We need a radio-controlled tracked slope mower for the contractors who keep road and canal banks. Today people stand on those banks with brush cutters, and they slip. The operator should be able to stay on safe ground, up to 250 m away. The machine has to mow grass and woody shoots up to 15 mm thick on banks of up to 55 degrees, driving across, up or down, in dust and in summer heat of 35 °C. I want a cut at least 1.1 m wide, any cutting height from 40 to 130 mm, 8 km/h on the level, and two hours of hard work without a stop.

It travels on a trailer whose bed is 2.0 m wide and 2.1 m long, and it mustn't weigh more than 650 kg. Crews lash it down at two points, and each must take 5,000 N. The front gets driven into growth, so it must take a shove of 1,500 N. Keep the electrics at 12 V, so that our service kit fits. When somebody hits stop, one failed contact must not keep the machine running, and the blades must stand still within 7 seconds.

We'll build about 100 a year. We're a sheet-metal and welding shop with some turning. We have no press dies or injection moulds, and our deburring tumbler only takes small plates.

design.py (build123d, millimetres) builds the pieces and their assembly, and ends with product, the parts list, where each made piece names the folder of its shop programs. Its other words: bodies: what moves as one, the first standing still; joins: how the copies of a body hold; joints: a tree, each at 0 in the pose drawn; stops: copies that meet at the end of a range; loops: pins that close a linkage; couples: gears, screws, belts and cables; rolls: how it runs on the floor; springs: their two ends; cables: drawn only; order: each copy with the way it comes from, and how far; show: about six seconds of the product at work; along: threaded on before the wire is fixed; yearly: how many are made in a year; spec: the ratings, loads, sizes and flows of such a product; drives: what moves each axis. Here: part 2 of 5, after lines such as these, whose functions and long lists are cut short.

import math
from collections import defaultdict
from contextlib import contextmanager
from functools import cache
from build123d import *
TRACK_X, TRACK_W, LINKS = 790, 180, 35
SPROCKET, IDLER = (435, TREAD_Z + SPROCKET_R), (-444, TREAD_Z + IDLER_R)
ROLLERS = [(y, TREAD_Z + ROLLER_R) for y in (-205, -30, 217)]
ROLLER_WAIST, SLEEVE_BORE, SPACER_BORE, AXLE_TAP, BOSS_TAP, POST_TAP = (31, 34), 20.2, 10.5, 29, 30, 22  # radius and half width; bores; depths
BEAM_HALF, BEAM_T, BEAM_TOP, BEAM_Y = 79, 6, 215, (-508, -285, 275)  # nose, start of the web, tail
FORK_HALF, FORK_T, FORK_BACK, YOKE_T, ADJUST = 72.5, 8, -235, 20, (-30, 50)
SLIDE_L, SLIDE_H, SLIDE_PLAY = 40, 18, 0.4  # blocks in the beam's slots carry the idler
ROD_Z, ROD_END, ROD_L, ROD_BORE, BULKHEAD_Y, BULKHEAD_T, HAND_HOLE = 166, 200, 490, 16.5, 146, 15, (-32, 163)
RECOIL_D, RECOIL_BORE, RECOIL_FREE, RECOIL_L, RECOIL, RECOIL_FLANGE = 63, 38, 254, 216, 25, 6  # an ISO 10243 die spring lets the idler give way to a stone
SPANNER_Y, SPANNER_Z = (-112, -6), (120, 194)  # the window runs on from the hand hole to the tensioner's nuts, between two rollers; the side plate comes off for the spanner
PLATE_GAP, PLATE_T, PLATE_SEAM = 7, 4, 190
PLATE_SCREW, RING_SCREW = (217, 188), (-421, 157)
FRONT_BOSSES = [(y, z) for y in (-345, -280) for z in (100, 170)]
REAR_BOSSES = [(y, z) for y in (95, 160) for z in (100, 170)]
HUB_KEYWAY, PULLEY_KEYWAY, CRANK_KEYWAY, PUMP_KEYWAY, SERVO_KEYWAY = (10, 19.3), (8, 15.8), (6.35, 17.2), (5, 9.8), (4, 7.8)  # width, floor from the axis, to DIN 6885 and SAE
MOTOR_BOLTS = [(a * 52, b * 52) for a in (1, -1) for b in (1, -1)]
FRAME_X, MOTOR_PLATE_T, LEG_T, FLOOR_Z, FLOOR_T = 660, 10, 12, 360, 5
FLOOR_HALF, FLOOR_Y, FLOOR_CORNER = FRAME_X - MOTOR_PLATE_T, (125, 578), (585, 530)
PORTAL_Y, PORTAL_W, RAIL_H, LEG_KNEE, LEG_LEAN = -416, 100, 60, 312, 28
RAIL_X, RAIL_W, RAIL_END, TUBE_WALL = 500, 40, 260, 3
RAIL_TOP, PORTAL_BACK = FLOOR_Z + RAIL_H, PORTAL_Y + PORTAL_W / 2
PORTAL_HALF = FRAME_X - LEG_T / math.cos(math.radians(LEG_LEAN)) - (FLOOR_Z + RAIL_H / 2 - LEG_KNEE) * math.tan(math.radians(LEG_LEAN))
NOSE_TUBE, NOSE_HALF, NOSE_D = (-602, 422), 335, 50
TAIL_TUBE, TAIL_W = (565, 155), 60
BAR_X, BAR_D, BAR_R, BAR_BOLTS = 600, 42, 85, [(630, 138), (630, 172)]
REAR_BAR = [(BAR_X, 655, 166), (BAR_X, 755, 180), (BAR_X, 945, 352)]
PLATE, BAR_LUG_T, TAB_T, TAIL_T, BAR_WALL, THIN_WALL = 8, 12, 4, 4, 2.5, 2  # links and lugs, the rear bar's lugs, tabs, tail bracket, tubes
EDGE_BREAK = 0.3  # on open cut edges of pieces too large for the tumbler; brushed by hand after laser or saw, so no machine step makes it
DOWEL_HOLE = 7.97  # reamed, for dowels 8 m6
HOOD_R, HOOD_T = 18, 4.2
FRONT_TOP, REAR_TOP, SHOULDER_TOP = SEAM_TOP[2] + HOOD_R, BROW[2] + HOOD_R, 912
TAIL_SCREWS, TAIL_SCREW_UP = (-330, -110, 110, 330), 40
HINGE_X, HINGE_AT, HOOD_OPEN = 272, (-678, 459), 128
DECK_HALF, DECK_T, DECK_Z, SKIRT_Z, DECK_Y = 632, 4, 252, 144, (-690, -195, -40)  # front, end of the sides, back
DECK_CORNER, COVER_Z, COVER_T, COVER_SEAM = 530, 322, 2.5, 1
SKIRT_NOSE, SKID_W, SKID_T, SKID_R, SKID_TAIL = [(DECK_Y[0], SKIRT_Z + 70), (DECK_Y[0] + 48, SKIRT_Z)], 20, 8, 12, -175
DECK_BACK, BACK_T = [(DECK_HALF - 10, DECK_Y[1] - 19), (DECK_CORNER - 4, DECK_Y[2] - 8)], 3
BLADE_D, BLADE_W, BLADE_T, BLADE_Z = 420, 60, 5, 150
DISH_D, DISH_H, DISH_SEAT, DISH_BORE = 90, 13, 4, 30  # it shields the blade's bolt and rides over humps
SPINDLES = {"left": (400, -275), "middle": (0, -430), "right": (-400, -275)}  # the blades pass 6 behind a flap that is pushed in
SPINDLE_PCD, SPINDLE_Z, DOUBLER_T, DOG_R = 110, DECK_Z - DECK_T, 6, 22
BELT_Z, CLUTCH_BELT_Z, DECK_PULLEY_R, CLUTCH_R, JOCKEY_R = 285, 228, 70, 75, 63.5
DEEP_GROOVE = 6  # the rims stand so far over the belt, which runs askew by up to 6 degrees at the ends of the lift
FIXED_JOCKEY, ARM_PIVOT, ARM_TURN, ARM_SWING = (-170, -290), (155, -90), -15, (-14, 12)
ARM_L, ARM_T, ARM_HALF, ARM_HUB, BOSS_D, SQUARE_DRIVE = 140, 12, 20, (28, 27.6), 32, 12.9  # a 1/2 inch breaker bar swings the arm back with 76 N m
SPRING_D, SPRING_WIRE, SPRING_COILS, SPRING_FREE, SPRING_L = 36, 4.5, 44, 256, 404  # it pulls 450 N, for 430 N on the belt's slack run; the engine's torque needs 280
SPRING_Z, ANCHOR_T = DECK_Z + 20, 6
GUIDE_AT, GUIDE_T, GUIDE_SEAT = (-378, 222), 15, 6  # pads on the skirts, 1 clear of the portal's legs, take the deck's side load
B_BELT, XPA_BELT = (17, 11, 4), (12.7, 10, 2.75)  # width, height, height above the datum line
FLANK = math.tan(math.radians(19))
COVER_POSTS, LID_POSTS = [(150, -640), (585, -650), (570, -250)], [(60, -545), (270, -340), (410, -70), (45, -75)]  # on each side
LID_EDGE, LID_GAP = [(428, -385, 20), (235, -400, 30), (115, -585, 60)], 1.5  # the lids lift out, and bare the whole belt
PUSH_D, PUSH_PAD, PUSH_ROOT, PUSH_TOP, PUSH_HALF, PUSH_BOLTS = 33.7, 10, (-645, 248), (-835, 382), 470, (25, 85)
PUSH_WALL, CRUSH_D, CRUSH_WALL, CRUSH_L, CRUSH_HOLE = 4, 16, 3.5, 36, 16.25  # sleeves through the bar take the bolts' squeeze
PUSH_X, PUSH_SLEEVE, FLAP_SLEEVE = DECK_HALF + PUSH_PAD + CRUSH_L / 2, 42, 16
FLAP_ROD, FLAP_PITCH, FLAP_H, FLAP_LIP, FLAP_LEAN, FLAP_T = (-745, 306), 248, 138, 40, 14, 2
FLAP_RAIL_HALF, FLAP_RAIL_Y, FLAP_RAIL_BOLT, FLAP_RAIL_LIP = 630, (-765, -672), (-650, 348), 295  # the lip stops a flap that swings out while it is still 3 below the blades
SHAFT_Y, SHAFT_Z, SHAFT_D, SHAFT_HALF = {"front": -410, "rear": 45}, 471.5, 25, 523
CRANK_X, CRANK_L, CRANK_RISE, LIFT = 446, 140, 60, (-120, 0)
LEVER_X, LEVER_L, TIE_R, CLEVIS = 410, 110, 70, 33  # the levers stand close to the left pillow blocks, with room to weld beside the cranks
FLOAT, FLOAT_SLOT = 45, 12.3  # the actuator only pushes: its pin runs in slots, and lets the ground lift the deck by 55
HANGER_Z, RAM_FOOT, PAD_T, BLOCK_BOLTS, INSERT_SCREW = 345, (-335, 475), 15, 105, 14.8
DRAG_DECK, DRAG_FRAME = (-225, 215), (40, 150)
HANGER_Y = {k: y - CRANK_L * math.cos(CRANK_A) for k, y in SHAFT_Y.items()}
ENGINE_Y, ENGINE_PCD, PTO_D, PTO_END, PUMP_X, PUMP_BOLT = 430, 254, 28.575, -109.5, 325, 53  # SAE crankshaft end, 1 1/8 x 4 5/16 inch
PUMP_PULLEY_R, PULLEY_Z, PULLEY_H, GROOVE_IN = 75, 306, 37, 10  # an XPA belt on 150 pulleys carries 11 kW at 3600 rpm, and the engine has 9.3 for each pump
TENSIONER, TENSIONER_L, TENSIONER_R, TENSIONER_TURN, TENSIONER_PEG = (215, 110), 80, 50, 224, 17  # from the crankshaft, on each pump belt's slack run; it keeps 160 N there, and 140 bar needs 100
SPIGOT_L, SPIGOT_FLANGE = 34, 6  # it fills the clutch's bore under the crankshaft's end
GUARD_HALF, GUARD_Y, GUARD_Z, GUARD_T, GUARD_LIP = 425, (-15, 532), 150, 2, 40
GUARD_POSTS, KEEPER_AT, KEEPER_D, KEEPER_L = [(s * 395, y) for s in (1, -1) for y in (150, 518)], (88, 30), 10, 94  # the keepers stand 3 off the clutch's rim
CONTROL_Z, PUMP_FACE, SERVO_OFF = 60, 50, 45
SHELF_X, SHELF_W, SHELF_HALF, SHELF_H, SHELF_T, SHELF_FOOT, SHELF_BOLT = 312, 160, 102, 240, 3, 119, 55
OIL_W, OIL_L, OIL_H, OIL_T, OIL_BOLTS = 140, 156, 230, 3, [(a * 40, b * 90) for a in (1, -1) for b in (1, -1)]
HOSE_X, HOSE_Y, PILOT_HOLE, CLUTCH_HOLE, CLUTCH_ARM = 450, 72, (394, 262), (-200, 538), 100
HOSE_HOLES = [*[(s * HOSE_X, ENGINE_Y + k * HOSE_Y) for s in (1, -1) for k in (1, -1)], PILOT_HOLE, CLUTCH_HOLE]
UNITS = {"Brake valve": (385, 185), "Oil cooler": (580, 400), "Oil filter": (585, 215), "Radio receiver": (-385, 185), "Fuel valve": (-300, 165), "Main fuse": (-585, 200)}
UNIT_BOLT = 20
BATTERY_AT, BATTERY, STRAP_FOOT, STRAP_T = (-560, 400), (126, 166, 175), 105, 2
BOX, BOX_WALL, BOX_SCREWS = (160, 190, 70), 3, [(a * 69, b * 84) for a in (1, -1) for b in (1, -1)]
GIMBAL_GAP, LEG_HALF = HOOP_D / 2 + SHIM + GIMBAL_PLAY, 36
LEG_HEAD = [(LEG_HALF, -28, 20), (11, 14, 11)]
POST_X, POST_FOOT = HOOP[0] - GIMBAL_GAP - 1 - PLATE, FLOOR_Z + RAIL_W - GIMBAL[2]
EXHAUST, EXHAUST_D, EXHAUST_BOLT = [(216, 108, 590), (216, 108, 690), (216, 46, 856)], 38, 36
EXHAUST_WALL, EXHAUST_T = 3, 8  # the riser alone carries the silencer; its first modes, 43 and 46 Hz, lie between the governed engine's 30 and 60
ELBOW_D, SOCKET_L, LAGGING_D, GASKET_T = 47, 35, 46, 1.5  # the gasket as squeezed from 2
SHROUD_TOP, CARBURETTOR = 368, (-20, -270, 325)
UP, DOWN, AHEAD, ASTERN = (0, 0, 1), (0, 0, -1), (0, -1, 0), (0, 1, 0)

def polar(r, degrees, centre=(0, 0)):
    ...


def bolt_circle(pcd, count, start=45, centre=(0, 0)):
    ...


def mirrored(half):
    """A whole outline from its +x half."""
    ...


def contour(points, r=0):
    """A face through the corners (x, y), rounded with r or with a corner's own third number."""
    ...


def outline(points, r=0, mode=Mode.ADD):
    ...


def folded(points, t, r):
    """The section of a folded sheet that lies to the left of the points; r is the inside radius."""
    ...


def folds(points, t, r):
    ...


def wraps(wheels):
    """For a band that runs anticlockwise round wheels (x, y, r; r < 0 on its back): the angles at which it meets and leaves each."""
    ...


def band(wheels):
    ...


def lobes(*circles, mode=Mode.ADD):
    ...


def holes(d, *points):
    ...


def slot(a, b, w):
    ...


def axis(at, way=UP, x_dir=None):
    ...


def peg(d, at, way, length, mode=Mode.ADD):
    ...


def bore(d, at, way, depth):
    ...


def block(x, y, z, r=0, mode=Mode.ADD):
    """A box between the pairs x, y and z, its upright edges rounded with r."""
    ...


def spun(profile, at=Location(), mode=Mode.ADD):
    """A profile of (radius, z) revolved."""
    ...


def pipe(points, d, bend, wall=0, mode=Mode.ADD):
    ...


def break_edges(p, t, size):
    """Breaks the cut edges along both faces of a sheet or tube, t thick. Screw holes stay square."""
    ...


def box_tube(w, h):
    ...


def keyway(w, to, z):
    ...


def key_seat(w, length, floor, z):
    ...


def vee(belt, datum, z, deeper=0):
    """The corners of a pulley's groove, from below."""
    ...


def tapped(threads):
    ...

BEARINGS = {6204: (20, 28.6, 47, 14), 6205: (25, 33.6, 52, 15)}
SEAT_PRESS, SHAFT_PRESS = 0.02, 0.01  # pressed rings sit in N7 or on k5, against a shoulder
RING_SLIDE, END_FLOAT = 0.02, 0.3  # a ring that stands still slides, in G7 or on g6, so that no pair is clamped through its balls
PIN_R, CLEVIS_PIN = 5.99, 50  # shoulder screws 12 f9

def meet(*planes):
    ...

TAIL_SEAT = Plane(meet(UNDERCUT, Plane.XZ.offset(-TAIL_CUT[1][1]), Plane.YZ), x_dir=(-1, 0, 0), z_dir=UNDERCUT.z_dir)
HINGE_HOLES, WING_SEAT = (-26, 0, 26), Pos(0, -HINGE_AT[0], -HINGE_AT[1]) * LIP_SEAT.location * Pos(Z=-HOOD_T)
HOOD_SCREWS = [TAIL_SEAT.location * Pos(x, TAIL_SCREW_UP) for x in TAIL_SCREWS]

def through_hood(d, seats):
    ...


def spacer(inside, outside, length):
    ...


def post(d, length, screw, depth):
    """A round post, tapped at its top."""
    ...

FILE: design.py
@cache
def make_plate_spacer():
    return spacer(SPACER_BORE, 25, PLATE_GAP)


@cache
def make_plate_boss():
    return tube_length(25, 7.5, PLATE_GAP)


@cache
def make_beam_boss():
    return post(32, TRACK_X - BEAM_HALF - FRAME_X, 12, BOSS_TAP)


@cache
def make_track_beam(edge=EDGE_BREAK):
    nose, web, tail = BEAM_Y
    with BuildPart() as p:
        with BuildSketch(Plane.XZ):
            folds(mirrored([(BEAM_HALF, 60), (BEAM_HALF, BEAM_TOP)]), BEAM_T, 8)
        extrude(amount=600, both=True)
        with BuildSketch(Plane.YZ):
            outline([(nose, 70, 55), (tail, 66, 20), (tail, 230), (web, 230), (web, 194, 6), (nose, 194, 55)])
            holes(11, *ROLLERS)
            holes(10, PLATE_SCREW, RING_SCREW)
            with Locations((IDLER[0] + sum(ADJUST) / 2, IDLER[1])):
                RectangleRounded(ADJUST[1] - ADJUST[0] + SLIDE_L, SLIDE_H + SLIDE_PLAY, 3, mode=Mode.SUBTRACT)
            (y0, y1), (z0, z1) = SPANNER_Y, SPANNER_Z
            outline([(y0, z0), (y1, z0), (y1, z1), (y0, z1)], 10, Mode.SUBTRACT)
        extrude(amount=100, both=True, mode=Mode.INTERSECT)
        break_edges(p, BEAM_T, edge)
    return p.part


@cache
def make_bulkhead():
    inner, foot = BEAM_HALF - BEAM_T, ROD_Z - RECOIL_D / 2 - 1.5
    with BuildPart() as p:
        with BuildSketch():
            outline(mirrored([(inner, foot), (inner, BEAM_TOP - BEAM_T - 9), (inner - 9, BEAM_TOP - BEAM_T)]))
            holes(ROD_BORE, (0, ROD_Z))
        extrude(amount=BULKHEAD_T)
    return p.part


@cache
def make_recoil_guide():
    """The spring's seat. Its tube keeps the spring straight, and meets the bulkhead within the spring's working stroke."""
    r, top = RECOIL_BORE / 2 - 0.5, RECOIL_L - RECOIL
    with BuildPart() as p:
        with BuildSketch(Plane.XZ):
            outline([(ROD_BORE / 2, -RECOIL_FLANGE), (RECOIL_D / 2, -RECOIL_FLANGE), (RECOIL_D / 2, 0), (r, 0), (r, top - 1), (r - 1, top), (ROD_BORE / 2, top)])
        revolve(axis=Axis.Z)
    return p.part


@cache
def make_slide_block():
    with BuildPart() as p:
        with BuildSketch():
            RectangleRounded(SLIDE_L, SLIDE_H, 4)
            holes(10.5, (0, 0))
        extrude(amount=BEAM_T)
    return p.part


@cache
def make_fork_cheek():
    y, z = IDLER
    with BuildPart() as p:
        with BuildSketch():
            outline([(y - 22, z - 22, 20), (y + 40, z - 22, 20), (FORK_BACK - 55, ROD_Z - 18, 20), (FORK_BACK + 8, ROD_Z - 18, 4), (FORK_BACK + 8, ROD_Z + 22, 4), (y + 70, ROD_Z + 22, 20), (y - 22, z + 18, 20)])
            holes(10.5, IDLER)
        extrude(amount=FORK_T)
    return p.part


@cache
def make_fork_yoke():
    """Its top slides under the beam's web, which keeps the track's pull from bending the rod."""
    with BuildPart() as p:
        with BuildSketch():
            outline(mirrored([(FORK_HALF - FORK_T, -17), (FORK_HALF - FORK_T, BEAM_TOP - BEAM_T - 0.2 - ROD_Z, 4)]))
            holes(16, (0, 0))
        extrude(amount=YOKE_T)
    return p.part


def track_plate(y0, y1, edge):
    with BuildPart() as p:
        with BuildSketch():
            lobes((422, 160, 102), (-432, 127, 74))
            outline([(y0, 0), (y1, 0), (y1, 300), (y0, 300)], mode=Mode.INTERSECT)
            holes(11, PLATE_SCREW, RING_SCREW, *ROLLERS[1:])
            holes(20, (76, 186))
            slot((HAND_HOLE[0] - 15, HAND_HOLE[1]), (HAND_HOLE[0] + 15, HAND_HOLE[1]), 36)
        extrude(amount=PLATE_T)
        break_edges(p, PLATE_T, edge)
    return p.part


@cache
def make_side_plate(edge=EDGE_BREAK):
    return track_plate(-600, PLATE_SEAM - 0.5, edge)


@cache
def make_sprocket_cover(edge=EDGE_BREAK):
    return track_plate(PLATE_SEAM + 0.5, 600, edge)


@cache
def make_lashing_ring():
    """z stands off the plate and y is up; the origin is the screw."""
    with BuildPart() as p:
        block((-24, 24), (-42, 13), (0, 8), 5)
        peg(22, (-17, -26, 11), (1, 0, 0), 34)
        pipe([(0, -26, 12), (30, -26, 12), (30, -84, 12), (-30, -84, 12), (-30, -26, 12), (-1, -26, 12)], 11, 18)
        bore(11, (0, 0, 0), UP, 9)
    return p.part


# ---------------------------------------------------------------- frame

FLOOR_BOLTS = [(s * SHELF_X + a * SHELF_BOLT, ENGINE_Y + b * SHELF_FOOT) for s in (1, -1) for a in (1, -1) for b in (1, -1)] + [(BATTERY_AT[0], BATTERY_AT[1] + b * STRAP_FOOT) for b in (1, -1)]


@cache
def make_engine_plate():
    with BuildPart() as p:
        with BuildSketch(Plane.YZ):
            folds([(FLOOR_Y[1], -48), (FLOOR_Y[1], 0), (FLOOR_Y[0], 0), (FLOOR_Y[0], -48)], FLOOR_T, 8)
        extrude(amount=FLOOR_HALF, both=True)
        with BuildSketch():
            x, y = FLOOR_CORNER
            outline(mirrored([(FLOOR_HALF, 0), (FLOOR_HALF, y), (x, FLOOR_Y[1] - 20), (x, FLOOR_Y[1])]))
            holes(130, (0, ENGINE_Y))
            holes(11, *bolt_circle(ENGINE_PCD, 4, centre=(0, ENGINE_Y)))
            for s in (1, -1):
                pivot_at = (s * TENSIONER[0], ENGINE_Y + s * TENSIONER[1])
                holes(60, (s * PUMP_X, ENGINE_Y))
                holes(11, (s * PUMP_X, ENGINE_Y + PUMP_BOLT), (s * PUMP_X, ENGINE_Y - PUMP_BOLT), pivot_at)
                holes(6.5, polar(s * TENSIONER_PEG, TENSIONER_TURN, pivot_at))
            holes(40, *HOSE_HOLES)
            holes(9, *FLOOR_BOLTS)
            holes(6.6, *[(x + k * UNIT_BOLT, y) for x, y in UNITS.values() for k in (1, -1)])
        extrude(amount=-60, mode=Mode.INTERSECT)
    return p.part


@cache
def make_motor_plate(edge=EDGE_BREAK):
    with BuildPart() as p:
        with BuildSketch():
            outline([(70, 72), (540, 72), (605, 115), (605, 195), (FLOOR_CORNER[1] + 8, 275), (FLOOR_CORNER[1] + 8, FLOOR_Z + 4, 5), (FLOOR_Y[0] - 8, FLOOR_Z + 4, 5), (FLOOR_Y[0] - 8, 260), (15, 175), (15, 125)], 15)
            holes(108.5, SPROCKET)
            holes(13.5, *[(SPROCKET[0] + a, SPROCKET[1] + b) for a, b in MOTOR_BOLTS], *REAR_BOSSES)
            holes(10, DRAG_FRAME)
            holes(110, (275, 150))
        extrude(amount=MOTOR_PLATE_T)
        break_edges(p, MOTOR_PLATE_T, edge)
    return p.part


@cache
def make_portal_leg(s, edge=EDGE_BREAK):
    top = (FRAME_X - (RAIL_TOP + 12 - LEG_KNEE) * math.tan(math.radians(LEG_LEAN)), RAIL_TOP + 12)
    front, back = PORTAL_Y - 55, PORTAL_Y + 55
    with BuildPart() as p:
        with BuildSketch(Plane.XZ):
            folds([(FRAME_X, 60), (FRAME_X, LEG_KNEE), top], LEG_T, 36)
        extrude(amount=600)
        with BuildSketch(Plane.YZ):
            outline([(-395, 75, 20), (-257, 75, 15), (-257, 195, 15), (-320, 195, 20), (back, 236, 20), (back, 500), (front, 500), (front, 175, 30)])
            holes(13.5, *FRONT_BOSSES)
        extrude(amount=700, mode=Mode.INTERSECT)
        break_edges(p, LEG_T, edge)
        if s < 0:
            mirror(about=Plane.YZ, mode=Mode.REPLACE)
    return p.part


@cache
def make_portal_beam():
    lean = math.radians(LEG_LEAN)
    with BuildPart() as p:
        with BuildSketch(Plane.YZ):
            box_tube(PORTAL_W, RAIL_H)
        extrude(amount=FRAME_X, both=True)
        for s in (1, -1):
            split(bisect_by=Plane((s * PORTAL_HALF, 0, 0), z_dir=(s * math.cos(lean), 0, math.sin(lean))), keep=Keep.BOTTOM)
    return p.part


def box_length(w, h, length):
    with BuildPart() as p:
        with BuildSketch():
            box_tube(w, h)
        extrude(amount=length)
    return p.part


def tube_length(d, wall, length, edge=0):
    with BuildPart() as p:
        with BuildSketch():
            Circle(d / 2)
            if wall:
                Circle(d / 2 - wall, mode=Mode.SUBTRACT)
        extrude(amount=length)
        break_edges(p, wall, edge)
    return p.part


@cache
def make_rail():
    return box_length(RAIL_W, RAIL_H, RAIL_END - PORTAL_BACK)


@cache
def make_tank_beam():
    return box_length(RAIL_W, RAIL_W, 2 * RAIL_X - RAIL_W)


@cache
def make_tail_beam():
    return box_length(TAIL_W, TAIL_W, 2 * FLOOR_HALF)


@cache
def make_nose_tube():
    return tube_length(NOSE_D, BAR_WALL, 2 * NOSE_HALF)


@cache
def make_nose_arm():
    root = PORTAL_Y - PORTAL_W / 2
    with BuildPart() as p:
        with BuildSketch():
            outline([(root, FLOOR_Z + 8), (root, RAIL_TOP - 6), (NOSE_TUBE[0] + 10, NOSE_TUBE[1] + 32, 30), (NOSE_TUBE[0] - 31, NOSE_TUBE[1] + 30, 28), (NOSE_TUBE[0] - 31, NOSE_TUBE[1] - 30, 28)])
            holes(10.5, NOSE_TUBE)
        extrude(amount=PLATE)
    return p.part


@cache
def make_hinge_pad():
    with BuildPart() as p:
        with BuildSketch():
            outline(mirrored([(38, HINGE_AT[0] + 18), (38, NOSE_TUBE[0] + 12)]), 5)
            holes(5, *[(x, HINGE_AT[0] + 32) for x in HINGE_HOLES[::2]])
        extrude(amount=PLATE)
    return p.part


@cache
def make_bearing_pad():
    with BuildPart() as p:
        with BuildSketch():
            RectangleRounded(RAIL_W, 140, 8)
            holes(10, (0, BLOCK_BOLTS / 2), (0, -BLOCK_BOLTS / 2))
        extrude(amount=PAD_T)
    return p.part


@cache
def make_ram_lug():
    y, z = RAM_FOOT
    with BuildPart() as p:
        with BuildSketch():
            outline([(PORTAL_BACK, FLOOR_Z + 7), (PORTAL_BACK + 35, FLOOR_Z + 7, 10), (y + 32, z + 20, 18), (y - 12, z + 20, 18), (PORTAL_BACK, RAIL_TOP - 7)])
            holes(12, RAM_FOOT)
        extrude(amount=PLATE)
    return p.part


@cache
def make_bar_lug():
    root = TAIL_TUBE[0] + TAIL_W / 2
    with BuildPart() as p:
        with BuildSketch():
            outline([(root, TAIL_TUBE[1] - 23), (root + 20, TAIL_TUBE[1] - 36, 10), (root + 58, TAIL_TUBE[1] - 36, 15), (root + 58, TAIL_TUBE[1] + 36, 15), (root + 20, TAIL_TUBE[1] + 36, 10), (root, TAIL_TUBE[1] + 23)])
            holes(12, *BAR_BOLTS)
        extrude(amount=BAR_LUG_T)
    return p.part


@cache
def make_bar_ear():
    with BuildPart() as p:
        with BuildSketch():
            lobes((640, TAIL_TUBE[1], 42), (700, 172, 24))
            holes(13.5, *BAR_BOLTS)
        extrude(amount=PLATE)
    return p.part


@cache
def make_rear_bar():
    with BuildPart() as p:
        pipe(mirrored(REAR_BAR), BAR_D, BAR_R, BAR_WALL)
    return p.part


@cache
def make_tail_bracket():
    seat, z = TAIL_SEAT.offset(-HOOD_T), TAIL_TUBE[1] + TAIL_W / 2
    foot, tip = meet(seat, Plane.XY.offset(z), Plane.YZ), seat.origin + seat.y_dir * (TAIL_SCREW_UP + 20)
    with BuildPart() as p:
        with BuildSketch(Plane.YZ):
            folds([(foot.Y - 32, z), (foot.Y, z), (tip.Y, tip.Z)], TAIL_T, 6)
        extrude(amount=400, both=True)
        through_hood(9, HOOD_SCREWS)
    return p.part


@cache
def make_hood_post():
    return post(20, REAR_TOP - HOOD_T - 20 - FLOOR_Z, 8, POST_TAP)


@cache
def make_clutch_stop():
    with BuildPart() as p:
        with BuildSketch():
            outline(mirrored([(10, -82, 2), (10, 0)]))
        extrude(amount=PLATE)
    return p.part


@cache
def make_guard_post():
    return post(20, FLOOR_Z - FLOOR_T - GUARD_Z, 8, POST_TAP)


@cache
def make_belly_guard(edge=EDGE_BREAK):
    """It keeps brush and hands from the belts, the clutch and the leads under the engine"""
    with BuildPart() as p:
        with BuildSketch(Plane.XZ.offset(-GUARD_Y[1])):
            folds(mirrored([(GUARD_HALF, GUARD_LIP), (GUARD_HALF, 0)])[::-1], GUARD_T, 3)
        extrude(amount=GUARD_Y[1] - GUARD_Y[0])
        for at in GUARD_POSTS:
            bore(9, at, UP, GUARD_T)
        break_edges(p, GUARD_T, edge)
    return p.part


@cache
def make_belt_keeper():
    return tube_length(KEEPER_D, 0, KEEPER_L)


@cache
def make_gimbal_post():
    with BuildPart() as p:
        with BuildSketch():
            outline(mirrored([(17, POST_FOOT), (LEG_HALF, POST_FOOT + 90, 40), *LEG_HEAD]))
            holes(14, (0, 0))
        extrude(amount=PLATE)
    return p.part


@cache
def make_post_rib():
    with BuildPart() as p:
        with BuildSketch():
            outline([(POST_X, POST_FOOT), (POST_X, -70), (POST_X - 10, -70, 5), (POST_X - 70, POST_FOOT + 10, 10), (POST_X - 70, POST_FOOT)])
        extrude(amount=PLATE)
    return p.part


# ---------------------------------------------------------------- deck

@cache
def make_deck_shell():
    front, side, back = DECK_Y
    with BuildPart() as p:
        with BuildSketch(Plane.XZ):
            folds(mirrored([(DECK_HALF, SKIRT_Z), (DECK_HALF, DECK_Z)]), DECK_T, 6)
        extrude(amount=700)
        with BuildSketch():
            outline(mirrored([(DECK_HALF, front), (DECK_HALF, side), (DECK_HALF - 14, side), (DECK_CORNER, back)]))
            holes(73, *SPINDLES.values())
            holes(11, *[at for centre in SPINDLES.values() for at in bolt_circle(SPINDLE_PCD, 4, centre=centre)])
            holes(BOSS_D + 0.3, ARM_PIVOT)
        extrude(amount=DECK_Z, mode=Mode.INTERSECT)
        with BuildSketch(Plane.YZ):
            outline([(front, DECK_Z), SKIRT_NOSE[0], (*SKIRT_NOSE[1], SKID_R), (0, SKIRT_Z), (0, DECK_Z)])
            holes(BOSS_D + 0.3, DRAG_DECK)
            holes(9, GUIDE_AT)
        extrude(amount=700, both=True, mode=Mode.INTERSECT)
    return p.part


SKID_HEEL, SKID_KNEE = (SKID_TAIL, SKIRT_Z), SKIRT_NOSE[1]
SKID = [polar(45, 30, SKID_HEEL), SKID_HEEL, SKID_KNEE, tuple(knee + 0.8 * (top - knee) for top, knee in zip(*SKIRT_NOSE))]


@cache
def make_skid():
    """It runs under the skirt's edge, and is turned up at both ends."""
    with BuildPart() as p:
        with BuildSketch(Plane.YZ):
            folds(SKID, SKID_T, SKID_R)
        extrude(amount=SKID_W / 2, both=True)
    return p.part


@cache
def make_deck_back(edge=EDGE_BREAK):
    with BuildPart() as p:
        with BuildSketch(Plane.XY.offset(SKIRT_Z)):
            folds(mirrored(DECK_BACK), BACK_T, 6)
        extrude(amount=DECK_Z - DECK_T - SKIRT_Z)
        break_edges(p, BACK_T, edge)
    return p.part


@cache
def make_doubler():
    with BuildPart() as p:
        with BuildSketch():
            Circle(74)
            holes(73, (0, 0))
            holes(11, *bolt_circle(SPINDLE_PCD, 4))
        extrude(amount=DOUBLER_T)
    return p.part


@cache
def make_front_lug():
    y = HANGER_Y["front"]
    with BuildPart() as p:
        with BuildSketch():
            outline([(FLAP_RAIL_BOLT[0] - 15, DECK_Z), (y + 20, DECK_Z), (y + 20, HANGER_Z + 19, 18), (y - 20, HANGER_Z + 19, 18), (y - 40, COVER_Z + 14, 10), (FLAP_RAIL_BOLT[0] + 35, COVER_Z + 14, 10),
                     (FLAP_RAIL_BOLT[0] + 15, HANGER_Z + 19, 14), (FLAP_RAIL_BOLT[0] - 15, HANGER_Z + 19, 14)])
            holes(10, (y, HANGER_Z))
            holes(11, FLAP_RAIL_BOLT)
        extrude(amount=PLATE)
    return p.part


@cache
def make_rear_lug():
    y = HANGER_Y["rear"]
    with BuildPart() as p:
        with BuildSketch():
            outline([(y - 85, DECK_Z), (y + 2, DECK_Z), (y + 20, HANGER_Z + 19, 17), (y - 15, HANGER_Z + 19, 17)])
            holes(10, (y, HANGER_Z))
        extrude(amount=PLATE)
    return p.part


@cache
def make_guide_pad():
    with BuildPart() as p:
        with BuildSketch(Plane.XZ):
            outline([(4.5, 0), (15.5, 0), (16, 0.5), (16, GUIDE_T - 2), (14, GUIDE_T), (7.5, GUIDE_T), (7.5, GUIDE_SEAT), (4.5, GUIDE_SEAT)])
        revolve(axis=Axis.Z)
    return p.part


def on_push_bar(distance):
    return polar(distance, math.degrees(math.atan2(PUSH_TOP[1] - PUSH_ROOT[1], PUSH_TOP[0] - PUSH_ROOT[0])), PUSH_ROOT)


@cache
def make_push_bracket():
    with BuildPart() as p:
        with BuildSketch():
            lobes((*on_push_bar(PUSH_BOLTS[1]), 19), (-654, SKIRT_Z + 50, 14), (-615, SKIRT_Z + 30, 14), (-605, DECK_Z - 12, 14))
            holes(8, *map(on_push_bar, PUSH_BOLTS))
        extrude(amount=PUSH_PAD)
    return p.part


PUSH_END = [(0, 0, 0), (0, math.dist(PUSH_ROOT, PUSH_TOP), 0), (PUSH_HALF - 60 - PUSH_X, math.dist(PUSH_ROOT, PUSH_TOP), 0)]


@cache
def make_push_bar_end():
    with BuildPart() as p:
        pipe(PUSH_END, PUSH_D, 2 * PUSH_D, BAR_WALL)
        for y in PUSH_BOLTS:
            bore(CRUSH_HOLE, (-PUSH_D, y, 0), (1, 0, 0), 2 * PUSH_D)
    return p.part


@cache
def make_push_bar():
    return tube_length(PUSH_SLEEVE, PUSH_WALL, 2 * PUSH_HALF, EDGE_BREAK)


@cache
def make_crush_sleeve():
    return tube_length(CRUSH_D, CRUSH_WALL, CRUSH_L)


@cache
def make_push_bar_stay():
    with BuildPart() as p:
        with BuildSketch():
            lobes((*PUSH_TOP, 33), (PUSH_TOP[0] - 8, PUSH_TOP[1] + 26, 14))
            outline([(PUSH_TOP[0], PUSH_TOP[1] - 28), (FLAP_RAIL_Y[0] + 10, COVER_Z + TAB_T), (FLAP_RAIL_Y[0] + 36, COVER_Z + TAB_T), (FLAP_RAIL_Y[0] + 36, COVER_Z + 10), (PUSH_TOP[0] + 15, PUSH_TOP[1] + 10)])
            holes(PUSH_SLEEVE + 0.4, PUSH_TOP)
        extrude(amount=PLATE)
    return p.part


@cache
def make_cover_post():
    return post(20, COVER_Z - COVER_T - DECK_Z, 8, POST_TAP)


@cache
def make_belt_cover(s):
    front, back, half, seam = DECK_Y[0] + 2, DECK_Y[1], DECK_HALF - 11, COVER_SEAM / 2
    with BuildPart() as p:
        with BuildSketch(Plane.XZ.offset(-back)):
            folds([(half, DECK_Z), (half, COVER_Z), (seam, COVER_Z)], COVER_T, 3)
        extrude(amount=back - front - 8)
        with BuildSketch(Plane.YZ.offset(seam)):
            folds([(back, COVER_Z), (front, COVER_Z), (front, DECK_Z)], COVER_T, 3)
        extrude(amount=half - 8 - seam)
        with BuildSketch(Plane.XY.offset(COVER_Z)):
            outline(mirrored([(LID_EDGE[0][0], 0), *LID_EDGE]))
            with Locations((CRANK_X + 8.5, (FLAP_RAIL_BOLT[0] + HANGER_Y["front"]) / 2 + 4)):
                RectangleRounded(38, 156, 4)
            with Locations(*COVER_POSTS):
                Circle(4.5)
        extrude(amount=-COVER_T, mode=Mode.SUBTRACT)
        if s < 0:
            mirror(about=Plane.YZ, mode=Mode.REPLACE)
    return p.part


@cache
def make_belt_lid():
    """The left one; turned over, it is the right one."""
    edge, seam = [(x - LID_GAP, y + LID_GAP, r) for x, y, r in LID_EDGE], COVER_SEAM / 2
    with BuildPart() as p:
        with BuildSketch():
            outline([(seam, DECK_Y[2]), (edge[0][0], DECK_Y[2], 12), *edge, (seam, edge[-1][1])])
            holes(9, *LID_POSTS)
        extrude(amount=COVER_T)
    return p.part


@cache
def make_flap_rail(edge=EDGE_BREAK):
    with BuildPart() as p:
        with BuildSketch(Plane.YZ):
            folds([(FLAP_RAIL_Y[1], COVER_Z + TAB_T), (FLAP_RAIL_Y[0], COVER_Z + TAB_T), (FLAP_RAIL_Y[0], FLAP_RAIL_LIP)], TAB_T, 4)
        extrude(amount=FLAP_RAIL_HALF, both=True)
        break_edges(p, TAB_T, edge)
    return p.part

@cache
def make_rail_arm():
    y, z = FLAP_RAIL_BOLT
    with BuildPart() as p:
        with BuildSketch():
            outline([(y - 95, COVER_Z + 12), (y - 95, COVER_Z + TAB_T), (y - 24, COVER_Z + TAB_T), (y + 16, COVER_Z + 8, 12), (y + 16, z + 16, 14), (y - 40, z + 16, 50)])
            holes(11, FLAP_RAIL_BOLT)
        extrude(amount=PLATE)
    return p.part


@cache
def make_rod_tab():
    y, z = FLAP_ROD
    with BuildPart() as p:
        with BuildSketch():
            outline([(y - 12, COVER_Z), (y - 12, z - 16, 10), (y + 14, z - 16, 10), (y + 14, COVER_Z)])
            holes(10.5, FLAP_ROD)
        extrude(amount=TAB_T)
    return p.part


@cache
def make_end_plate():
    """It carries the rod's end, and closes the corner between the flaps and the skid."""
    (y, z), back = FLAP_ROD, DECK_Y[0] - 4
    with BuildPart() as p:
        with BuildSketch():
            outline([(y - 12, COVER_Z), (y - 12, z - 18), (y - 38, SKIRT_Z, 30), (back + 40, SKIRT_Z, 6), (back, SKIRT_Z + 58), (back, COVER_Z)])
            holes(10.5, FLAP_ROD)
        extrude(amount=TAB_T)
    return p.part


FLAP_ROD_HALF, FLAP_ROD_THREAD, FLAP_W = 2.5 * FLAP_PITCH + 16, 16, FLAP_PITCH - TAB_T - 1.5


@cache
def make_flap_rod():
    with BuildPart() as p:
        peg(10, (0, 0, 0), UP, 2 * FLAP_ROD_HALF)
        chamfer(p.edges().filter_by(GeomType.CIRCLE), 1)
    return p.part


@cache
def make_flap_sleeve():
    return tube_length(FLAP_SLEEVE, BAR_WALL, FLAP_W)


@cache
def make_flap():
    """The rod runs along x through the origin."""
    with BuildPart() as p:
        with BuildSketch(Plane.YZ):
            face = -FLAP_SLEEVE / 2 - FLAP_T
            folds([(face, 5), (face, -FLAP_H), polar(FLAP_LIP, -50, (face, -FLAP_H))], FLAP_T, 3)
        extrude(amount=FLAP_W / 2, both=True)
    return p.part


@cache
def make_spindle_housing():
    """z = 0 at the face that is bolted under the deck. The upper bearing stands on its shoulder and locates the spindle; the lower one stays clear of its own."""
    with BuildPart() as p:
        with BuildSketch(Plane.XZ):
            r = (BEARINGS[6205][2] - SEAT_PRESS) / 2
            outline([(r + 0.5, -80), (35, -80), (36, -79), (36, -20), (40, -16), (69, -16), (70, -15), (70, -1), (69, 0), (36, 0), (36, 9), (35, 10), (r + 0.5, 10),
                     (r, 9.5), (r, -6), (23, -6), (23, 2 * END_FLOAT - 64), (r, 2 * END_FLOAT - 64), (r, -79.5)])
        revolve(axis=Axis.Z)
        for at in bolt_circle(SPINDLE_PCD, 4):
            bore(10, at, DOWN, 20)
    return p.part


SPINDLE_FOOT, SPINDLE_NUT, SPINDLE_TOP, SPINDLE_KEY = BLADE_Z + BLADE_T - SPINDLE_Z, 52, 68, (8, 28, 8.5, 31)
SPINDLE_RELIEF, SPINDLE_PITCH, SPINDLE_TAP = (9.2, 49, 54), 1, 30
PULLEY_COLLAR = 31  # the abutment for a sealed 6205's inner ring; the keyway cuts right through it


@cache
def make_spindle():
    (root, shoulder, run_out), r = SPINDLE_RELIEF, (BEARINGS[6205][0] + SHAFT_PRESS) / 2
    with BuildPart() as p:
        with BuildSketch(Plane.XZ):
            outline([(0, SPINDLE_FOOT), (31, SPINDLE_FOOT), (32, SPINDLE_FOOT + 1), (32, -84), (31, -83), (16, -83), (16, -79), (r, -79), (r, shoulder - 1), (11.5, shoulder), (root, shoulder), (root, run_out), (10, run_out), (10, SPINDLE_TOP - 0.8), (root, SPINDLE_TOP), (0, SPINDLE_TOP)])
        revolve(axis=Axis.Z)
        key_seat(*SPINDLE_KEY)
        bore(12, (0, 0, SPINDLE_FOOT), UP, SPINDLE_TAP)
        for x in (DOG_R, -DOG_R):
            bore(DOWEL_HOLE, (x, 0, SPINDLE_FOOT), UP, 12)
    return p.part


@cache
def make_spindle_spacer():
    return spacer(25.2, 32, 58)


@cache
def make_deck_pulley():
    rim, z = DECK_PULLEY_R + B_BELT[2] + DEEP_GROOVE, BELT_Z - SPINDLE_Z
    with BuildPart() as p:
        with BuildSketch(Plane.XZ):
            outline([(13, 9), (PULLEY_COLLAR / 2, 9), (PULLEY_COLLAR / 2, 13), (26, 13), (26, z - 13), (rim, z - 13), *vee(B_BELT, DECK_PULLEY_R, z, DEEP_GROOVE), (rim, z + 13), (26, z + 13), (26, SPINDLE_NUT), (13, SPINDLE_NUT), (12.52, SPINDLE_NUT - 0.5), (12.52, 9.5)])
        revolve(axis=Axis.Z)
        keyway(*PULLEY_KEYWAY, (0, SPINDLE_NUT))
    return p.part


BLADE_BEVEL, BLADE_EDGE, BLADE_TIP = 28, 95, math.sqrt(BLADE_D ** 2 - BLADE_W ** 2) / 2
WING_X, WING_ROOT, WING_L, WING_RISE, WING_R = (120, 198), 36, 28, 25, 20  # bent up behind each edge, to lift the grass and blow it round


@cache
def make_blade():
    tip, half, knee = BLADE_TIP, BLADE_W / 2, (WING_ROOT + 6, 0)
    end = [(tip, -half), (tip, half), (WING_X[1], WING_ROOT), (WING_X[0], WING_ROOT), (WING_X[0] - 30, half, 40)]
    with BuildPart() as p:
        with BuildSketch():
            outline([*end, *[(-x, -y, *r) for x, y, *r in end]])
            holes(13, (0, 0))
            holes(8.3, (DOG_R, 0), (-DOG_R, 0))
        extrude(amount=BLADE_T)
        for side in (Plane.YZ, Plane.YZ.rotated((0, 0, 180))):
            with BuildSketch(side.offset(WING_X[0])):
                folds([(0, 0), knee, polar(WING_L, WING_RISE, knee)], BLADE_T, WING_R)
            extrude(amount=WING_X[1] - WING_X[0])
            with BuildSketch(side.offset(tip - BLADE_EDGE)):
                outline([(-half, 0), (-half, BLADE_T), (BLADE_T / math.tan(math.radians(BLADE_BEVEL)) - half, BLADE_T)])
            extrude(amount=BLADE_EDGE, mode=Mode.SUBTRACT)
    return p.part


@cache
def make_blade_dish():
    """z = 0 on the blade."""
    with BuildPart() as p:
        with BuildSketch(Plane.XZ):
            outline([(6.5, 0), (DISH_D / 2, 0), (DISH_D / 2, 4), (DISH_BORE / 2 + 7, DISH_H), (DISH_BORE / 2, DISH_H), (DISH_BORE / 2, DISH_SEAT), (6.5, DISH_SEAT)])
        revolve(axis=Axis.Z)
    return p.part


ARM_Z, SPRUNG_JOCKEY = DECK_Z + 5, polar(ARM_L, ARM_TURN, ARM_PIVOT)
JOCKEY_Z, BOSS_L = ARM_Z + ARM_T, ARM_Z + ARM_T - DECK_Z
ARM_AT = Pos(*ARM_PIVOT, ARM_Z) * Rot(Z=ARM_TURN)
SPRING_ENDS = [ARM_AT * Pos(-22 - x, -ARM_L, SPRING_Z - ARM_Z) for x in (0, SPRING_L)]  # on the arm, on the deck


@cache
def make_jockey_arm():
    with BuildPart() as p:
        with BuildSketch():
            reach = ARM_L - ANCHOR_T / 2
            outline([(-27, 27, 26), (ARM_L + 18, 18, 16), (ARM_L + 18, -18, 16), (ARM_HALF, -25, 20), (ARM_HALF, -reach), (-ARM_HALF, -reach), (-ARM_HALF, -50), (-27, -20)])
            holes(ARM_HUB[0] + 0.3, (0, 0))
            holes(10, (ARM_L, 0))
            with Locations((0, -0.7 * ARM_L)):
                Rectangle(SQUARE_DRIVE, SQUARE_DRIVE, mode=Mode.SUBTRACT)
        extrude(amount=ARM_T)
    return p.part


@cache
def make_arm_hub():
    return spacer(14, *ARM_HUB)


@cache
def make_deck_boss():
    return spacer(10, BOSS_D, BOSS_L)


@cache
def make_jockey_wheel():
    with BuildPart() as p:
        spun([(15.1, 4), (JOCKEY_R + 6, 2), (JOCKEY_R + 6, 4), (JOCKEY_R, 5), (JOCKEY_R, 27), (JOCKEY_R + 6, 28), (JOCKEY_R + 6, 30), (55, 30), (52, 19), (26, 19), (24, 26), (15.1, 26)])
    return p.part


@cache
def make_jockey_hub():
    with BuildPart() as p:
        spun([(5.25, 0), (18, 0), (18, 3.5), (15, 3.5), (15, 26.3), (18, 26.3), (18, 28), (5.25, 28)])
    return p.part


@cache
def make_belt_spring():
    return tube_length(SPRING_D, SPRING_WIRE, SPRING_L)


@cache
def make_spring_anchor():
    """The origin is the spring's end, and +x runs into the spring. It stands on the deck, and upside down on the arm."""
    foot, top = DECK_Z - SPRING_Z, SPRING_Z - ARM_Z
    with BuildPart() as p:
        with BuildSketch():
            outline([(-45, foot), (0, foot), (0, -11), (12, -11, 10), (12, 11, 10), (0, 11), (0, top), (-45, top, 3)])
            holes(8, (-1, 0))
        extrude(amount=ANCHOR_T)
    return p.part


def v_belt(section, wheels):
    """A V-belt round wheels (x, y, datum radius, z)."""
    w, h, above = section
    profile = Plane.XZ * contour([(above, -w / 2), (above, w / 2), (above - h, w / 2 - h * FLANK), (above - h, h * FLANK - w / 2)])
    turns, lengths = wraps(wheels), []
    for k, (wheel, (a0, a1)) in enumerate(zip(wheels, turns)):
        start, end = (Pos(*polar(wheel[2], a, wheel), wheel[3]) * Rot(Z=a) for a in (a0, a1))
        following = wheels[(k + 1) % len(wheels)]
        lengths.append(Solid.revolve(start * profile, abs(a1 - a0), Axis((*wheel[:2], 0), UP if a1 > a0 else DOWN)))
        lengths.append(Solid.extrude(end * profile, Vector(*polar(following[2], a1, following), following[3]) - end.position))
    with BuildPart() as p:
        add(lengths)
    return p.part


@cache
def make_deck_belt():
    """It runs from the clutch over the sprung jockey, then round the left, middle and right spindles."""
    spindle, back = {k: (*at, DECK_PULLEY_R, BELT_Z) for k, at in SPINDLES.items()}, -JOCKEY_R - B_BELT[2]
    return v_belt(B_BELT, [(0, ENGINE_Y, CLUTCH_R, CLUTCH_BELT_Z), spindle["right"], (*FIXED_JOCKEY, back, BELT_Z), spindle["middle"], spindle["left"], (*SPRUNG_JOCKEY, back, BELT_Z)])


# ---------------------------------------------------------------- deck lift

def link(length, edge=0):
    with BuildPart() as p:
        with BuildSketch():
            SlotCenterPoint((length / 2, 0), (0, 0), 32)
            holes(14, (0, 0), (length, 0))
        extrude(amount=PLATE)
        break_edges(p, PLATE, edge)
    return p.part


@cache
def make_hanger():
    return link(SHAFT_Z + CRANK_RISE - HANGER_Z)


@cache
def make_tie_rod():
    return link(SHAFT_Y["rear"] - SHAFT_Y["front"])


@cache
def make_drag_link(edge=EDGE_BREAK):
    return link(math.dist(DRAG_DECK, DRAG_FRAME), edge)


@cache
def make_lift_shaft():
    return tube_length(SHAFT_D, 0, 2 * SHAFT_HALF)


@cache
def make_lift_crank():
    with BuildPart() as p:
        with BuildSketch():
            lobes((0, 0, 24), (CRANK_L, 0, 15))
            holes(SHAFT_D + 0.3, (0, 0))
            holes(10, (CRANK_L, 0))
        extrude(amount=PLATE)
    return p.part


@cache
def make_lift_lever():
    with BuildPart() as p:
        with BuildSketch():
            lobes((0, 0, 24), (LEVER_L, 0, 17), (LEVER_L, FLOAT, 17))
            holes(SHAFT_D + 0.3, (0, 0))
            holes(10, (TIE_R, 0))
            play = FLOAT_SLOT / 2 - PIN_R
            slot((LEVER_L, play), (LEVER_L, FLOAT - play), FLOAT_SLOT)
        extrude(amount=PLATE)
    return p.part


@cache
def make_tie_lever():
    with BuildPart() as p:
        with BuildSketch():
            lobes((0, 0, 24), (TIE_R, 0, 15))
            holes(SHAFT_D + 0.3, (0, 0))
            holes(10, (TIE_R, 0))
        extrude(amount=PLATE)
    return p.part


BLOCK_H = SHAFT_Z - RAIL_TOP - PAD_T


@cache
def make_pillow_block():
    with BuildPart() as p:
        block((-19, 19), (-70, 70), (0, 15), 10)
        with BuildSketch(Plane.YZ):
            outline(mirrored([(39, 10), (33, BLOCK_H + 34.5, 32)]))
        extrude(amount=13.5, both=True)
        spun([(0, -14), (26, -14), (26, -8.5), (16.9, -8.5), (16.9, -4.2), (20.1, -4.2), (20.1, 4.2), (16.9, 4.2), (16.9, 8.5), (26, 8.5), (26, 14), (0, 14)], axis((0, 0, BLOCK_H), (1, 0, 0)), Mode.SUBTRACT)
        for y in (BLOCK_BOLTS / 2, -BLOCK_BOLTS / 2):
            bore(13, (0, y, 0), UP, 15)
    return p.part


@cache
def make_pillow_insert():
    with BuildPart() as p:
        spun([(SHAFT_D / 2, -14.3), (16.85, -14.3), (16.85, -4), (20, -4), (20, 4), (16.85, 4), (16.85, 19.8), (SHAFT_D / 2, 19.8)])
        tapped(THREADS["Pillow block insert"])
    return p.part


@cache
def make_ram_case():
    """The eye lies at the origin with its pin along x; the rod comes out toward +z."""
    with BuildPart() as p:
        peg(30, (0.5 - CLEVIS / 2, 0, 0), (1, 0, 0), CLEVIS - 1)
        block((0.5 - CLEVIS / 2, CLEVIS / 2 - 0.5), (-14, 14), (0, 40))
        block((-24, 24), (-25, 78), (38, 88), 20)
        peg(42, (0, 0, 88), UP, 187)
        peg(48, (0, 53, 88), UP, 115)
        bore(28.2, (0, 0, 275), DOWN, 185)
        bore(12.1, (-30, 0, 0), (1, 0, 0), 60)
    return p.part


@cache
def make_ram_rod():
    with BuildPart() as p:
        peg(30, (0.5 - CLEVIS / 2, 0, 0), (1, 0, 0), CLEVIS - 1)
        peg(28, (0, 0, -4), DOWN, 240)
        bore(12.1, (-30, 0, 0), (1, 0, 0), 60)
    return p.part


# ---------------------------------------------------------------- engine, pumps and electrics

def exhaust_oval():
    return Face(band([(EXHAUST_BOLT, 0, 12), (0, 3, 27), (-EXHAUST_BOLT, 0, 12), (0, -3, 27)]))


@cache
def make_engine():
    """z = 0 at the mounting face, the crankshaft on the z axis."""
    with BuildPart() as p:
        spun([(0, 0), (142, 0), (142, 22), (132, 26), (132, 80), (138, 82), (138, 94), (132, 96), (128, 250), (0, 250)])
        for a in (45, -45):
            with Locations(*[Rot(Z=a) * Pos(0, -135 - 12 * k, 160) for k in range(11)]):
                Box(128, 4, 136)
            with Locations(Rot(Z=a) * Pos(0, -190, 160)):
                Box(98, 190, 104)
            peg(16, (Rot(Z=a) * Pos(0, -270, 110)).position, DOWN, 30)
            add(Rot(Z=a) * Pos(0, -283, 160) * Rot(X=90) * extrude(contour(mirrored([(46, -48), (46, 48)]), 18), 30, dir=UP, mode=Mode.PRIVATE))
        peg(72, (160, 60, 90), UP, 160)  # starter
        peg(76, (-120, 60, 60), Vector(-1, 0.5, 0), 75)  # oil filter
        block((-40, 40), (-285, -120), (195, 250), 10)  # carburettor
        outlet = (EXHAUST[0][0], EXHAUST[0][1] - ENGINE_Y, EXHAUST[0][2] - GASKET_T - FLOOR_Z)
        pipe([(-190, -205, 120), (-170, outlet[1], 120), (outlet[0], outlet[1], 120), outlet], 38, 30)
        pipe([(190, -205, 120), (170, outlet[1] + 8, 120)], 34, 0)
        extrude(Pos(outlet) * exhaust_oval(), 16, dir=DOWN)
        bore(EXHAUST_D - 2 * EXHAUST_WALL, outlet, DOWN, 40)
        bore(35.2, (0, 0, 0), UP, 260)
        tapped(THREADS["Engine"])
    return p.part


@cache
def make_engine_shroud():
    with BuildPart() as p:
        with BuildSketch(Plane.XY.offset(250)):
            lobes((0, 0, 168), (-150, -185, 50), (150, -185, 50))
        extrude(amount=SHROUD_TOP - 250)
        fillet(p.edges().group_by(Axis.Z)[-1], 25)
        spun([(0, SHROUD_TOP), (135, SHROUD_TOP), (124, SHROUD_TOP + 18), (0, SHROUD_TOP + 18)])
        block((-55, 45), (-302, -225), (250, CARBURETTOR[2]), 15)
        block((-60, 118), (120, 180), (290, SHROUD_TOP), 10)  # throttle and choke panel
        peg(48, CARBURETTOR, UP, 22)
        bore(35.2, (0, 0, 250), UP, 200)
        tapped(THREADS["Engine shroud"])
    return p.part


SHAFT_SHOULDER = PULLEY_Z + PULLEY_H - FLOOR_Z
CRANK_KEY, PUMP_KEY, SERVO_KEY = (6.35, 80, 10.7, -61), (5, 32, 4.5, SHAFT_SHOULDER - 18), (4, 12, 3.5, 13)


@cache
def make_crankshaft():
    with BuildPart() as p:
        spun([(0, PTO_END), (PTO_D / 2 - 0.01, PTO_END), (PTO_D / 2 - 0.01, SHAFT_SHOULDER), (17.5, SHAFT_SHOULDER), (17.5, SHROUD_TOP + 19), (118, SHROUD_TOP + 19), (118, SHROUD_TOP + 30), (95, SHROUD_TOP + 46), (40, SHROUD_TOP + 54), (0, SHROUD_TOP + 54)])
        with Locations((0, 0, SHROUD_TOP + 46)):  # the slots of the fan's screen
            with PolarLocations(80, 30):
                Box(66, 5, 26, mode=Mode.SUBTRACT)
        key_seat(*CRANK_KEY)
        tapped(THREADS["Crankshaft"])
    return p.part


@cache
def make_choke_knob():
    with BuildPart() as p:
        spun([(0, -12), (4, -12), (4, 0), (8, 0), (8, 60), (4, 62), (4, 100), (15, 108), (15, 116), (0, 120)])
    return p.part


@cache
def make_crank_pulley():
    rim = PUMP_PULLEY_R + XPA_BELT[2]
    with BuildPart() as p:
        with BuildSketch(Plane.XZ):
            outline([(PTO_D / 2 + 0.5, 0), (rim, 0), *vee(XPA_BELT, PUMP_PULLEY_R, GROOVE_IN), *vee(XPA_BELT, PUMP_PULLEY_R, PULLEY_H - GROOVE_IN), (rim, PULLEY_H), (PTO_D / 2 + 0.5, PULLEY_H), (PTO_D / 2, PULLEY_H - 0.5), (PTO_D / 2, 0.5)])
        revolve(axis=Axis.Z)
        keyway(*CRANK_KEYWAY, (0, PULLEY_H))
    return p.part


@cache
def make_pump_pulley():
    rim = PUMP_PULLEY_R + XPA_BELT[2]
    with BuildPart() as p:
        with BuildSketch(Plane.XZ):
            outline([(8, 0), (rim, 0), *vee(XPA_BELT, PUMP_PULLEY_R, GROOVE_IN), (rim, 2 * GROOVE_IN), (20, 2 * GROOVE_IN), (20, PULLEY_H - 1), (19, PULLEY_H), (8, PULLEY_H), (7.5, PULLEY_H - 0.5), (7.5, 0.5)])
        revolve(axis=Axis.Z)
        keyway(*PUMP_KEYWAY, (0, PULLEY_H))
    return p.part


@cache
def make_pump_belt():
    roller = polar(TENSIONER_L, TENSIONER_TURN, TENSIONER)
    return v_belt(XPA_BELT, [(0, 0, PUMP_PULLEY_R, 0), (PUMP_X, 0, PUMP_PULLEY_R, 0), (*roller, -TENSIONER_R - XPA_BELT[2], 0)])


@cache
def make_tensioner_base():
    """z = 0 at its mounting face; the spring is inside."""
    with BuildPart() as p:
        peg(50, (0, 0, 0), DOWN, 52)
        peg(6, (TENSIONER_PEG, 0, 0), UP, 4)
        bore(20.1, (0, 0, -52), UP, 22)
        tapped(THREADS["Tensioner base"])
    return p.part


@cache
def make_tensioner_arm():
    with BuildPart() as p:
        with BuildSketch(Plane.XY.offset(-62)):
            lobes((0, 0, 25), (TENSIONER_L, 0, 15))
        extrude(amount=9.8)
        peg(20, (0, 0, -62), UP, 31.8)
        spun([(0, -62), (13, -62), (13, -51.2), (8.5, -51.2), (8.5, -10.8), (13, -10.8), (13, -8.5), (0, -8.5)], Pos(TENSIONER_L, 0))
    return p.part


@cache
def make_tensioner_roller():
    """It is wide enough for the plane of either belt."""
    with BuildPart() as p:
        spun([(8.55, -51), (20, -51), (22, -36), (TENSIONER_R - 6, -36), (TENSIONER_R - 4, -51), (TENSIONER_R, -51), (TENSIONER_R, -11), (8.55, -11)])
    return p.part


@cache
def make_clutch_spigot():
    r = PTO_D / 2 - 0.03
    with BuildPart() as p:
        with BuildSketch(Plane.XZ):
            outline([(6.5, -SPIGOT_FLANGE), (21.5, -SPIGOT_FLANGE), (22, 0.5 - SPIGOT_FLANGE), (22, 0), (r, 0), (r, SPIGOT_L - 1), (r - 1, SPIGOT_L), (6.5, SPIGOT_L)])
        revolve(axis=Axis.Z)
    return p.part


@cache
def make_clutch_rotor():
    """z = 0 at its upper end."""
    z, rim = CLUTCH_BELT_Z - PULLEY_Z, CLUTCH_R + B_BELT[2] + DEEP_GROOVE
    with BuildPart() as p:
        spun([(PTO_D / 2, z - 14), (rim, z - 14), *vee(B_BELT, CLUTCH_R, z, DEEP_GROOVE), (rim, z + 14), (45, z + 14), (45, z + 26), (80, z + 26), (80, -36), (20, -36), (20, -4), (24, -4), (24, 0), (PTO_D / 2, 0)])
        keyway(*CRANK_KEYWAY, (-110, 0))
    return p.part


@cache
def make_clutch_field():
    with BuildPart() as p:
        spun([(20.1, -35.5), (78, -35.5), (78, -10), (30, -10), (30, -4.3), (20.1, -4.3)])
        block((-25, 25), (-CLUTCH_ARM - 16, -60), (-22, -17), 5)
        block((-11, 11), (-200, 2 - CLUTCH_ARM), (-30, 0), mode=Mode.SUBTRACT)
    return p.part


@cache
def make_pump():
    with BuildPart() as p:
        with BuildSketch():
            lobes((0, PUMP_BOLT, 15), (-12, 0, 34), (0, -PUMP_BOLT, 15), (12, 0, 34))
        extrude(amount=16)
        block((-PUMP_FACE, PUMP_FACE), (-58, 58), (22, 150), 6)
        peg(74, (0, 0, 0), UP, 172)
        for y in (30, -30):  # pressure ports, 3/4-16 O-ring boss
            peg(22, (PUMP_FACE, y, 128), (1, 0, 0), 16)
        peg(18, (0, 0, 160), (1, 0, 0), 60)  # charge inlet, with a gallery to either end
        peg(18, (0, -50, 160), ASTERN, 100)
        for x, z in ((-15, 135), (15, 100)):  # case drain and charge pressure
            peg(14, (x, -70, z), ASTERN, 140)
        bore(20.2, (0, 0, 0), UP, 100)
        bore(12.1, (PUMP_FACE, 0, CONTROL_Z), (-1, 0, 0), 30)
        tapped(THREADS["Pump"])
    return p.part


@cache
def make_pump_shaft():
    with BuildPart() as p:
        spun([(0, SHAFT_SHOULDER - PULLEY_H + 1), (7.49, SHAFT_SHOULDER - PULLEY_H + 1), (7.49, SHAFT_SHOULDER), (10, SHAFT_SHOULDER), (10, 99.8), (0, 99.8)])
        key_seat(*PUMP_KEY)
        tapped(THREADS["Pump shaft"])
    return p.part


def stub_shaft(inside):
    """A 12 mm control shaft that stands 20 out of its case, with a key seat."""
    with BuildPart() as p:
        peg(11.98, (0, 0, -inside), UP, inside + 20)
        key_seat(*SERVO_KEY)
    return p.part


@cache
def make_control_shaft():
    return stub_shaft(29.8)


@cache
def make_servo_shaft():
    return stub_shaft(19.8)


@cache
def make_servo():
    with BuildPart() as p:
        block((-24, 24), (-32, 32), (-4, 0), 5)
        block((-32, 32), (-17, 17), (-52, -4), 6)
        bore(12.1, (0, 0, 0), DOWN, 20)
        for y in (24, -24):
            bore(5.5, (0, y, 0), DOWN, 4)
    return p.part


COUPLING_L, COUPLING_SCREWS = 32, (6.5, 25.5)


@cache
def make_servo_coupling():
    with BuildPart() as p:
        add(spacer(12, 24, COUPLING_L))
        keyway(*SERVO_KEYWAY, (0, COUPLING_L))
        for z in COUPLING_SCREWS:
            bore(5, (0, 0, z), ASTERN, 12)
    return p.part


def hat(half, high, foot, width, t, r):
    """A top-hat section along x: its legs stand at y = +-half outside, its feet end at +-foot."""
    extrude(Plane.YZ * folded(mirrored([(foot, t), (half, t), (half, high)]), t, r), width / 2, both=True)


@cache
def make_servo_bracket():
    with BuildPart() as p:
        hat(29, SERVO_OFF, 54, 64, SHELF_T, 3)
        bore(26, (0, 0, 0), UP, SERVO_OFF)
        for k in (1, -1):
            bore(5.5, (k * 24, 0, 0), UP, SERVO_OFF)
            bore(6.6, (0, k * 45, 0), UP, 5)
    return p.part


@cache
def make_shelf():
    with BuildPart() as p:
        with BuildSketch():
            RectangleRounded(SHELF_W, 2 * SHELF_HALF + 10, 4)
            holes(6.6, *OIL_BOLTS, *BOX_SCREWS)
        extrude(amount=SHELF_T)
    return p.part


@cache
def make_shelf_leg():
    with BuildPart() as p:
        with BuildSketch(Plane.YZ):
            folds([(SHELF_HALF - SHELF_T, SHELF_H - SHELF_T), (SHELF_HALF - SHELF_T, 0), (SHELF_FOOT + 11, 0)], SHELF_T, 3)
        extrude(amount=SHELF_W / 2, both=True)
        for a in (1, -1):
            bore(9, (a * SHELF_BOLT, SHELF_FOOT, 0), UP, SHELF_T)
        bore(110, (0, 0, 130), ASTERN, SHELF_HALF)
    return p.part


OIL_BODY_L, OIL_PORTS, NECK_L, NECK_PITCH = OIL_L + 44, [(0, 40), (30, 90)], 16, 1.5
PORT_REACH = OIL_W / 2  # suction and return open in the tank's middle, where the oil covers them on any slope
